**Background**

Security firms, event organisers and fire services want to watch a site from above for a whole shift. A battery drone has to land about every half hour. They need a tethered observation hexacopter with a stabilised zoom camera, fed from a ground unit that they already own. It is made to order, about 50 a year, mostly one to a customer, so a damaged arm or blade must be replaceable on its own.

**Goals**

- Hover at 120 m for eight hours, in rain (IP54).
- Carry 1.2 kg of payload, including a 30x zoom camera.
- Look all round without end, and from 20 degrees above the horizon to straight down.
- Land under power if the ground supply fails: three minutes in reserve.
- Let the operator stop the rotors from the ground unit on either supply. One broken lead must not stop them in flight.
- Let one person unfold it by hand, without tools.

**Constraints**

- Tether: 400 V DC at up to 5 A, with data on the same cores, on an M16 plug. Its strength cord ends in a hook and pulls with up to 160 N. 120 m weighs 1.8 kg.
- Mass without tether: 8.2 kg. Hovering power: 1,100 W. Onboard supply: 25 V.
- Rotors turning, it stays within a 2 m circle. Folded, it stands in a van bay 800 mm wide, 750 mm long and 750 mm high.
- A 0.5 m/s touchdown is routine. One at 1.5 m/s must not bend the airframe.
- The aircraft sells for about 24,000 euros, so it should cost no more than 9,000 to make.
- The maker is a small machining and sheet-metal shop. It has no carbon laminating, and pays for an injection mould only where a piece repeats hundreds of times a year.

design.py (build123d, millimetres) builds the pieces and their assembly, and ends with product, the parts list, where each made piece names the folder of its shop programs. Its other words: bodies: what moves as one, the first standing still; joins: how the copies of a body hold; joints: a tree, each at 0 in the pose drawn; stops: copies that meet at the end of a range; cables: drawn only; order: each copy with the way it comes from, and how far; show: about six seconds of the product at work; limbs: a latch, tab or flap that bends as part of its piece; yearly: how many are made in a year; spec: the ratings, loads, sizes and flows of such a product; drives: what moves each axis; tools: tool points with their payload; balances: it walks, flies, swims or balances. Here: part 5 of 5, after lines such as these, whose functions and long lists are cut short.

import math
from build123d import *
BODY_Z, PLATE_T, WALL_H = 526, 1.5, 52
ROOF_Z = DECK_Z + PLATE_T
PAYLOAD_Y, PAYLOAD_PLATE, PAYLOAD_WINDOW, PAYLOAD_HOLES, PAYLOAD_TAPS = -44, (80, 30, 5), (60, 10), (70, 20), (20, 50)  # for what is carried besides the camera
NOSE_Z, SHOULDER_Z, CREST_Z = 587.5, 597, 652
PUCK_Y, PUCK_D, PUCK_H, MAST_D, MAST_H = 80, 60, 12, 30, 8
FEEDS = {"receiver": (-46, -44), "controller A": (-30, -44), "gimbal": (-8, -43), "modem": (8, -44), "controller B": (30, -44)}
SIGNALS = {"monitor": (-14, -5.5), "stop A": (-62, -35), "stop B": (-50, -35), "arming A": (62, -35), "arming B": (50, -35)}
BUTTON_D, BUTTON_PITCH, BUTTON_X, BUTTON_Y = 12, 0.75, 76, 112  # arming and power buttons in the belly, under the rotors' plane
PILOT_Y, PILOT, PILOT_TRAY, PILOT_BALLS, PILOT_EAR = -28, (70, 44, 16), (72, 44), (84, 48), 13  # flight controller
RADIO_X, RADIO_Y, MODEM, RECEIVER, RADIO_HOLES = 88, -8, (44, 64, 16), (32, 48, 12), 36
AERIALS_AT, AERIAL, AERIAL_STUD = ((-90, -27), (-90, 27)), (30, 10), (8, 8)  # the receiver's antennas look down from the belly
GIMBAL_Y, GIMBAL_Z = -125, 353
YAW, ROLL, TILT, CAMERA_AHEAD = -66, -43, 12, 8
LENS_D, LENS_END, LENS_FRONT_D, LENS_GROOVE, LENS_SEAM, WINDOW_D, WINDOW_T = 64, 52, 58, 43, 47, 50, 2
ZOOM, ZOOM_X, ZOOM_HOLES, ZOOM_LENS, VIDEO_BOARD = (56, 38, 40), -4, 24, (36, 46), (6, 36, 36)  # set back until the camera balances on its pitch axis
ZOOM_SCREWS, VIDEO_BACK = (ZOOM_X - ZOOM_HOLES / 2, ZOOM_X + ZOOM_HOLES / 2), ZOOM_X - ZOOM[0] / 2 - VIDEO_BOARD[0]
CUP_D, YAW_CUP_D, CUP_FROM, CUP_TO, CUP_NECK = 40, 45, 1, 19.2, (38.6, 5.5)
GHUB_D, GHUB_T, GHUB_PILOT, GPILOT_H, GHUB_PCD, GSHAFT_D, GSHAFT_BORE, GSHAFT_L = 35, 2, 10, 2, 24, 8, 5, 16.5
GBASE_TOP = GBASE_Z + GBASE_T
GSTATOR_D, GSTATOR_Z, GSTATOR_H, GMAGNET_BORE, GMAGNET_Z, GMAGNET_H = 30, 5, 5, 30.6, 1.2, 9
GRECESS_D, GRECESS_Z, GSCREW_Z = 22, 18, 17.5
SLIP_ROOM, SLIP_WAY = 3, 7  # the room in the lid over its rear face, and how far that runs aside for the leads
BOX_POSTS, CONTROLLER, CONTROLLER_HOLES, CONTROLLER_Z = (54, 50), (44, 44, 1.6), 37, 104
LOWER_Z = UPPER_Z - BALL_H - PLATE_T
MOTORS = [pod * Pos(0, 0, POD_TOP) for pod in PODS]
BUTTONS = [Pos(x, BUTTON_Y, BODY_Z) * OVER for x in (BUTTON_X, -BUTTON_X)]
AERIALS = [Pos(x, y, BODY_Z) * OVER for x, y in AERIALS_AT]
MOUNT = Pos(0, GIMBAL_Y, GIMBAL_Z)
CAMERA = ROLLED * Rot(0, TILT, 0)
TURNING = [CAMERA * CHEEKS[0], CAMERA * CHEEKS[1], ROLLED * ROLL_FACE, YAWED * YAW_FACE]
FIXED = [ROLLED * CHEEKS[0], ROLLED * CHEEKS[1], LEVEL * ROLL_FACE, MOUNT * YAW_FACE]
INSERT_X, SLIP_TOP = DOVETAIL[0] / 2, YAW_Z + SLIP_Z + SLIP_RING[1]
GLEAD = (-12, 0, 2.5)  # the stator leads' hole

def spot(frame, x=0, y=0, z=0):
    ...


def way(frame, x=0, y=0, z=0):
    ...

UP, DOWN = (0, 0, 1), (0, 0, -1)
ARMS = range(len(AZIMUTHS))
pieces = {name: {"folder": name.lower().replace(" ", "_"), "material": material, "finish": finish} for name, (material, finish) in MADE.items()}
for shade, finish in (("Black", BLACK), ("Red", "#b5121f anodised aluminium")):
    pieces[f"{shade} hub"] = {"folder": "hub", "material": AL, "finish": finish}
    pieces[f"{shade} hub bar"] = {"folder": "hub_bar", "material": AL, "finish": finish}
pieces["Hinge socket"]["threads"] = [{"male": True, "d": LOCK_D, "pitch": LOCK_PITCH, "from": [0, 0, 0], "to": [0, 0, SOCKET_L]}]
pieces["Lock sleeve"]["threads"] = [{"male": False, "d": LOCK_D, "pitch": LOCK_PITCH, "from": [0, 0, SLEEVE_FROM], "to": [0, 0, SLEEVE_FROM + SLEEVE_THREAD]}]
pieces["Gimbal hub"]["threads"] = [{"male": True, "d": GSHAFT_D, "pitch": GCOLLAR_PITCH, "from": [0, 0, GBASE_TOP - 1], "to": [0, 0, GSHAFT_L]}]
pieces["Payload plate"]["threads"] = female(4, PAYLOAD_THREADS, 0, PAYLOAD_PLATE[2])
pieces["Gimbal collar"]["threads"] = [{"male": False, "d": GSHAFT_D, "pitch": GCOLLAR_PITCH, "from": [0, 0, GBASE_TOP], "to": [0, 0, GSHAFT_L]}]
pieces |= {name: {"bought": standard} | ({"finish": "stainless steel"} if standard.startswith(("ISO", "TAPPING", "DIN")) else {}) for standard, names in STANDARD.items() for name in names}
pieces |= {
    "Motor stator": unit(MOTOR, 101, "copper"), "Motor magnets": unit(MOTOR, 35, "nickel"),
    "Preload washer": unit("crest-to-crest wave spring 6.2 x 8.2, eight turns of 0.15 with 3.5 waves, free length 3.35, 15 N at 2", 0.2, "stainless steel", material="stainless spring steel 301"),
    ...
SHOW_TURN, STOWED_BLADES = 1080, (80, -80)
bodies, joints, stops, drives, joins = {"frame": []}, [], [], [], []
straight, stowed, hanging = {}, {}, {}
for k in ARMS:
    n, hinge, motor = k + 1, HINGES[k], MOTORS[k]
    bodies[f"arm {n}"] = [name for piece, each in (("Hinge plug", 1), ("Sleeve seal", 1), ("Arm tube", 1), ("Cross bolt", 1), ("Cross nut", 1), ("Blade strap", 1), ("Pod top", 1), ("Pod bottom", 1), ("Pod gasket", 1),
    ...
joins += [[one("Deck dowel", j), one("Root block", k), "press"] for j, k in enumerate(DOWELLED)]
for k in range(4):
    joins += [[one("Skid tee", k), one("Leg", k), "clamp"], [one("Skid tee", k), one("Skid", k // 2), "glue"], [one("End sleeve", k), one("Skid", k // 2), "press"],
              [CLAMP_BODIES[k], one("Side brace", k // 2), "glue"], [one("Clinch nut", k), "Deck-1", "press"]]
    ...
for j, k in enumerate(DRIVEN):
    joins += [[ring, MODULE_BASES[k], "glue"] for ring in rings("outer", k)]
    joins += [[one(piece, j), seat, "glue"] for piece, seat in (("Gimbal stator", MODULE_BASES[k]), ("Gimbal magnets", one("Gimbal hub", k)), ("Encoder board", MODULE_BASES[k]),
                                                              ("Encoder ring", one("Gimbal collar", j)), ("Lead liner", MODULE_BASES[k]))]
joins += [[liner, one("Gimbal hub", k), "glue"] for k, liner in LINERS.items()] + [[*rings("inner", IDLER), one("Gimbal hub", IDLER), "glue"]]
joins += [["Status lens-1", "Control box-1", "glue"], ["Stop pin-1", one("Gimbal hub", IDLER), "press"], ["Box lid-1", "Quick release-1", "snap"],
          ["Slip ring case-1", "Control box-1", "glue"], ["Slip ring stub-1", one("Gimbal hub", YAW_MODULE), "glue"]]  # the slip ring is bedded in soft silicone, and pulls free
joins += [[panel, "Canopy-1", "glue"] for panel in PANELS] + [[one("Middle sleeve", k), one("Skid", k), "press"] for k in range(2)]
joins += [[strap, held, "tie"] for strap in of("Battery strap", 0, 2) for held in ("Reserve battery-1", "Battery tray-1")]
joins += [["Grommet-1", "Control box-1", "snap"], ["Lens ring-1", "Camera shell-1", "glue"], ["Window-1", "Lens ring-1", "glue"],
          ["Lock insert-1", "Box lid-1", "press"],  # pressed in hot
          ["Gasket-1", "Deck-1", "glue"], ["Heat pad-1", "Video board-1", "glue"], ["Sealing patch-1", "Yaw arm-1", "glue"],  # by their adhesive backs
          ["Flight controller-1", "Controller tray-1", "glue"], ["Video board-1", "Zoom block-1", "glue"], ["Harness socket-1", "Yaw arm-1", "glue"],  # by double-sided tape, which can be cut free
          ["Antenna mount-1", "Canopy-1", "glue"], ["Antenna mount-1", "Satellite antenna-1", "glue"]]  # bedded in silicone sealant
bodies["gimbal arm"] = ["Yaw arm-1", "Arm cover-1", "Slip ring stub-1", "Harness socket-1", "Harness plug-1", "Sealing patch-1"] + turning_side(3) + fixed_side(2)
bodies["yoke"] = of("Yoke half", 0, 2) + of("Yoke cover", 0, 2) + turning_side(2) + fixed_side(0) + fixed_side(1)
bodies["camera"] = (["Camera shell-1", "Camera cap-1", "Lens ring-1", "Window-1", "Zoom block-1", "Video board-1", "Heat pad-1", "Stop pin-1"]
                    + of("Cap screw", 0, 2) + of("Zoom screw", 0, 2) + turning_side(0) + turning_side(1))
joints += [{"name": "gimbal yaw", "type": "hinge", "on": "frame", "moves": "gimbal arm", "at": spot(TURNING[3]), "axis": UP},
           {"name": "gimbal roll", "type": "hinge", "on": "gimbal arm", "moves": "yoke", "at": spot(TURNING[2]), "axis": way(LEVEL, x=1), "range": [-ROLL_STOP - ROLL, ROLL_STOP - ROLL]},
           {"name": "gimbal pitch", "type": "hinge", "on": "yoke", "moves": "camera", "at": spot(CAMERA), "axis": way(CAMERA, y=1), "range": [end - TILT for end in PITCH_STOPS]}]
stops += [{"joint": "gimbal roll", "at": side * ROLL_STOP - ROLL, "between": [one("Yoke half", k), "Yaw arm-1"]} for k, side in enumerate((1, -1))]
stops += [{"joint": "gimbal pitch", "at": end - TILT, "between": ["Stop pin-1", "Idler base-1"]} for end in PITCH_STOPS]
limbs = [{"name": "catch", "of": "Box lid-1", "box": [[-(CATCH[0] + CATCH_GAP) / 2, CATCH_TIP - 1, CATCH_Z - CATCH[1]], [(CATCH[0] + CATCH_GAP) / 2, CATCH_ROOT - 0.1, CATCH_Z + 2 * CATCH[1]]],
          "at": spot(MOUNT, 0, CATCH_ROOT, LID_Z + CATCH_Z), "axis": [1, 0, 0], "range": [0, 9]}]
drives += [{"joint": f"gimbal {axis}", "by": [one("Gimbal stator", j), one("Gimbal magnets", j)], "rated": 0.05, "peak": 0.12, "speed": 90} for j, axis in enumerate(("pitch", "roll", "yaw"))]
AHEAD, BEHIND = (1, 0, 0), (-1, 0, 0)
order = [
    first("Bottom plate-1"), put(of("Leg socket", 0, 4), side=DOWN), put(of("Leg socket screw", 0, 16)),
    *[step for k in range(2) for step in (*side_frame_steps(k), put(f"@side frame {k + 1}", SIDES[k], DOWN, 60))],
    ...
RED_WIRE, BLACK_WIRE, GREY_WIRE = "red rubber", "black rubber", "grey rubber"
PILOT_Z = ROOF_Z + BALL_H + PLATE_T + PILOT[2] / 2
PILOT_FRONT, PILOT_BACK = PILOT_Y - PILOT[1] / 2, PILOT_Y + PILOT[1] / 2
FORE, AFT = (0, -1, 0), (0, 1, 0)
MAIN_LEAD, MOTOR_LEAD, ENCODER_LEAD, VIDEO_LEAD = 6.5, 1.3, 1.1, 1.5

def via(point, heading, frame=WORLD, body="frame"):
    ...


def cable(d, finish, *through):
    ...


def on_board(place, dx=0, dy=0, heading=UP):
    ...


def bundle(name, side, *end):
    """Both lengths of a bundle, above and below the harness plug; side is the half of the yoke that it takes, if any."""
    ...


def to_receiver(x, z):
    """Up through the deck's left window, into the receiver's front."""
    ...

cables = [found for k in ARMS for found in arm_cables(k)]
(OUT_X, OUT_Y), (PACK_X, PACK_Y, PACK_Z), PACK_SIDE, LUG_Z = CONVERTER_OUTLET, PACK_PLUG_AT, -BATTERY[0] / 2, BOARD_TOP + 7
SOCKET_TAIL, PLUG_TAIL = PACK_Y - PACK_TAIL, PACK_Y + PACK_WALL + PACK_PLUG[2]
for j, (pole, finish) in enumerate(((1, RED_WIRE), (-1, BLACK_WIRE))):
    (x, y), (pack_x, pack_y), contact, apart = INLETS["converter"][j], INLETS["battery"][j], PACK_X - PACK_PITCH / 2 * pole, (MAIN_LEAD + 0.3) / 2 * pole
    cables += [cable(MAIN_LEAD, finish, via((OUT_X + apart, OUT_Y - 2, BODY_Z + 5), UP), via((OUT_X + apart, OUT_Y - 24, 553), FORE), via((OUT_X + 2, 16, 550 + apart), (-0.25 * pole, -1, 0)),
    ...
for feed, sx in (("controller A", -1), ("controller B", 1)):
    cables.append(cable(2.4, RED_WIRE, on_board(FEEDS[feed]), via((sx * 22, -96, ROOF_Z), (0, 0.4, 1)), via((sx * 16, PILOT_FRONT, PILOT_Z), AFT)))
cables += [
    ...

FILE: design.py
    cable(3, GREY_WIRE, via((OUT_X, OUT_Y + 5.5, BODY_Z + 5), UP), via((62, 84, 552), (1, 0.3, 1)), via((72, 86, 578), UP), via((78, 68, 592), FORE), via((RADIO_X, RADIO_Y + MODEM[1] / 2, ROOF_Z + 8), FORE)),
    *[cable(2.4, GREY_WIRE, via((sx * PILOT[0] / 2, PILOT_BACK - 4, PILOT_Z), (sx, 0, 0)), via((sx * 54, RADIO_Y + 2, 598), (0.2 * sx, 0.5, -1)), via((sx * (RADIO_X - unit_size[0] / 2), RADIO_Y + 8, ROOF_Z + 7), (sx, 0.2, 0)))
      for sx, unit_size in ((1, MODEM), (-1, RECEIVER))],
    cable(3, BLACK_WIRE, via((0, PILOT_BACK, PILOT_Z), AFT), via((0, PUCK_Y - 25, PILOT_Z + 6), (0, 1, 0.4)), via((0, PUCK_Y, CREST_Z - 8), UP), via((0, PUCK_Y, CREST_Z + MAST_H), UP)),
    # The receiver's feed, its lead from the modem and its antennas
    cable(2.4, RED_WIRE, on_board(FEEDS["receiver"]), via((-56, -111, 549), BEHIND), via((-84, -100, 549), (-0.6, 1, 0)), *to_receiver(-92, 4)),
    cable(2.4, GREY_WIRE, *[via((x, 7.5, ROOF_Z + z), BEHIND) for x, z in ((RADIO_X - MODEM[0] / 2, 4), (40, 1.3), (-40, 1.3), (RECEIVER[0] / 2 - RADIO_X, 4))]),
    *[cable(1.8, BLACK_WIRE, via((0, 0, -AERIAL_STUD[1]), DOWN, at), via((-94, y - 14, z), FORE), via((-94, -60, z), FORE), *to_receiver(x, 4))
      for at, (_, y), x, z in zip(AERIALS, AERIALS_AT, (-99, -95.5), (542, 545))],
    # Monitor, both stop loops, power button, and the pack's signal pins
    cable(3.4, GREY_WIRE, on_board(SIGNALS["monitor"]), via((-10, -76, ROOF_Z + 8), UP), via((-6, PILOT_FRONT, PILOT_Z), AFT)),
    *[cable(2.4, RED_WIRE, on_board(SIGNALS[f"stop {loop}"]), via((x + 8, -92, z), (-1, 1, 0)), *to_receiver(x, 4)) for loop, x, z in (("A", -86, 553), ("B", -80, 556))],
    *[cable(2.4, RED_WIRE, on_board(SIGNALS[f"arming {loop}"]), via((x - 10, -94, z), (1, 0.8, 0)), via((x, -60, 543), AFT), via((x, 56, 543), AFT),
            via((BUTTON_X + dx, BUTTON_Y - 9, 548), AFT), via((BUTTON_X + dx, BUTTON_Y, BODY_Z + 14), DOWN)) for loop, x, z, dx in (("A", 92, 551, 3), ("B", 88, 555, -3))],
    cable(2.4, RED_WIRE, via((PACK_X - 1.5, SOCKET_TAIL, PACK_Z + 5), FORE), via((PACK_X - 16, SOCKET_TAIL - 12, PACK_Z + 8), BEHIND), via((-88, PACK_Y, 548), AFT),
          via((-BUTTON_X - 2, BUTTON_Y - 9, 548), AFT), via((0, 0, -14), UP, BUTTONS[1])),
    cable(1.6, GREY_WIRE, via((PACK_X + 1.5, SOCKET_TAIL, PACK_Z + 5), FORE), via((-42, 40, 556), (1, 0, 0.6)), via((-31, 39, 575), UP), via((-24, 18, 602), (0.3, -1, 0.5)),
          via((-12, PILOT_BACK, PILOT_Z), FORE)),
    cable(2.4, GREY_WIRE, via((PACK_SIDE, 126, PACK_Z + 8), BEHIND), via((PACK_X + 8, 110, PACK_Z + 9), (-0.6, -1, 0)), via((PACK_X, PLUG_TAIL, PACK_Z + 5), FORE)),
    # Inside the gimbal; the slip ring's fixed leads leave its rear face as two flat bands
    *[cable(0.8, GREY_WIRE, via((x, 0, SLIP_TOP), UP, MOUNT), via((x, 2.5, SLIP_TOP + 2.5), AFT, MOUNT), via((x, SLIP_WAY + 1, SLIP_TOP + 2.5), AFT, MOUNT),
            via((x, SLIP_WAY + 3.5, SLIP_TOP), DOWN, MOUNT), via((x, SLIP_WAY + 3.5, CONTROLLER_Z + CONTROLLER[2] + 2.5), DOWN, MOUNT)) for x in (-3, 3)],
    cable(MOTOR_LEAD, BLACK_WIRE, via((GLEAD[0], 0, CONTROLLER_Z), DOWN, MOUNT), via((GLEAD[0], 0, GSTATOR_Z + GSTATOR_H + 0.5), DOWN, FIXED[3])),
    cable(ENCODER_LEAD, GREY_WIRE, via((0, GLEAD[0], CONTROLLER_Z), DOWN, MOUNT), via((0, GLEAD[0], CUP_TO + 1), DOWN, FIXED[3]), via((0, -10, GBASE_TOP + 1.2), (0, 1, -1), FIXED[3])),
    *bundle("roll motor", 0, via((GLEAD[0], 0, GBASE_TOP), DOWN, FIXED[2], "gimbal arm"), via((GLEAD[0], 0, GSTATOR_Z + GSTATOR_H + 0.5), DOWN, FIXED[2], "gimbal arm")),
    *bundle("roll encoder", 0, via((-10, -1.2, GBASE_TOP + 1.2), (1, 0, -0.1), FIXED[2], "gimbal arm")),
    *bundle("pitch motor", 1, via((GLEAD[0], 0, GBASE_TOP), DOWN, FIXED[0], "yoke"), via((GLEAD[0], 0, GSTATOR_Z + GSTATOR_H + 0.5), DOWN, FIXED[0], "yoke")),
    *bundle("pitch encoder", 1, via((-10, -1.4, GBASE_TOP + 1.2), (1, 0, -0.2), FIXED[0], "yoke")),
    *bundle("video", -1, via((-3.5, 0, GRECESS_Z - 0.6), AHEAD, FIXED[1], "yoke"), via((0.6, 0, GSHAFT_L - 3), DOWN, FIXED[1], "yoke"), via((0, 0, -6), DOWN, TURNING[1], "camera"),
            via((-8, -23, 0), BEHIND, CAMERA, "camera"), via((VIDEO_BACK + 8, -23, 0), BEHIND, CAMERA, "camera"), via((VIDEO_BACK + 3, -VIDEO_BOARD[1] / 2, 0), AFT, CAMERA, "camera"))]

show = [{"move": {f"rotor {k + 1}": SHOW_TURN * (step + 1) for k in ARMS} | straight | {"gimbal yaw": yaw - YAW, "gimbal roll": roll - ROLL, "gimbal pitch": pitch - TILT}, "seconds": 1.2, "steady": True}
        for step, (yaw, roll, pitch) in enumerate(((0, 0, 0), (75, 15, 35), (0, 0, 85), (-75, -15, 20)))]
show += [{"move": stowed, "seconds": 0.9}, {"move": hanging, "seconds": 1.1}]

product = {
    "name": "Tethered observation hexacopter with zoom gimbal",
    "yearly": 50,
    "pieces": pieces,
    "bodies": bodies,
    "joins": joins,
    "joints": joints,
    "stops": stops,
    "limbs": limbs,
    "drives": drives,
    "tools": [{"on": "Window-1", "at": spot(CAMERA, x=LENS_END), "payload_kg": 0}, {"on": "Quick release-1", "at": [0, GIMBAL_Y, LOWER_Z], "payload_kg": 0.86},
              {"on": "Payload plate-1", "at": [0, PAYLOAD_Y, BODY_Z - PAYLOAD_PLATE[2]], "payload_kg": 0.34}],
    "balances": True,
    "cables": cables,
    "order": order,
    "show": show,
    # The loads are a rotor's full thrust, and what six of them can pull on the tether.
    "spec": {"grams": 8200, "volts": 25, "watts": 1100, "ip": 54,
             "loads": [{"on": "Motor base-1", "newtons": 42, "way": way(MOTORS[0], z=1), "at": spot(MOTORS[0])},
                       {"on": "Tether eye-1", "newtons": 160, "way": DOWN, "at": [0, 0, BODY_Z - 30]}]},
}
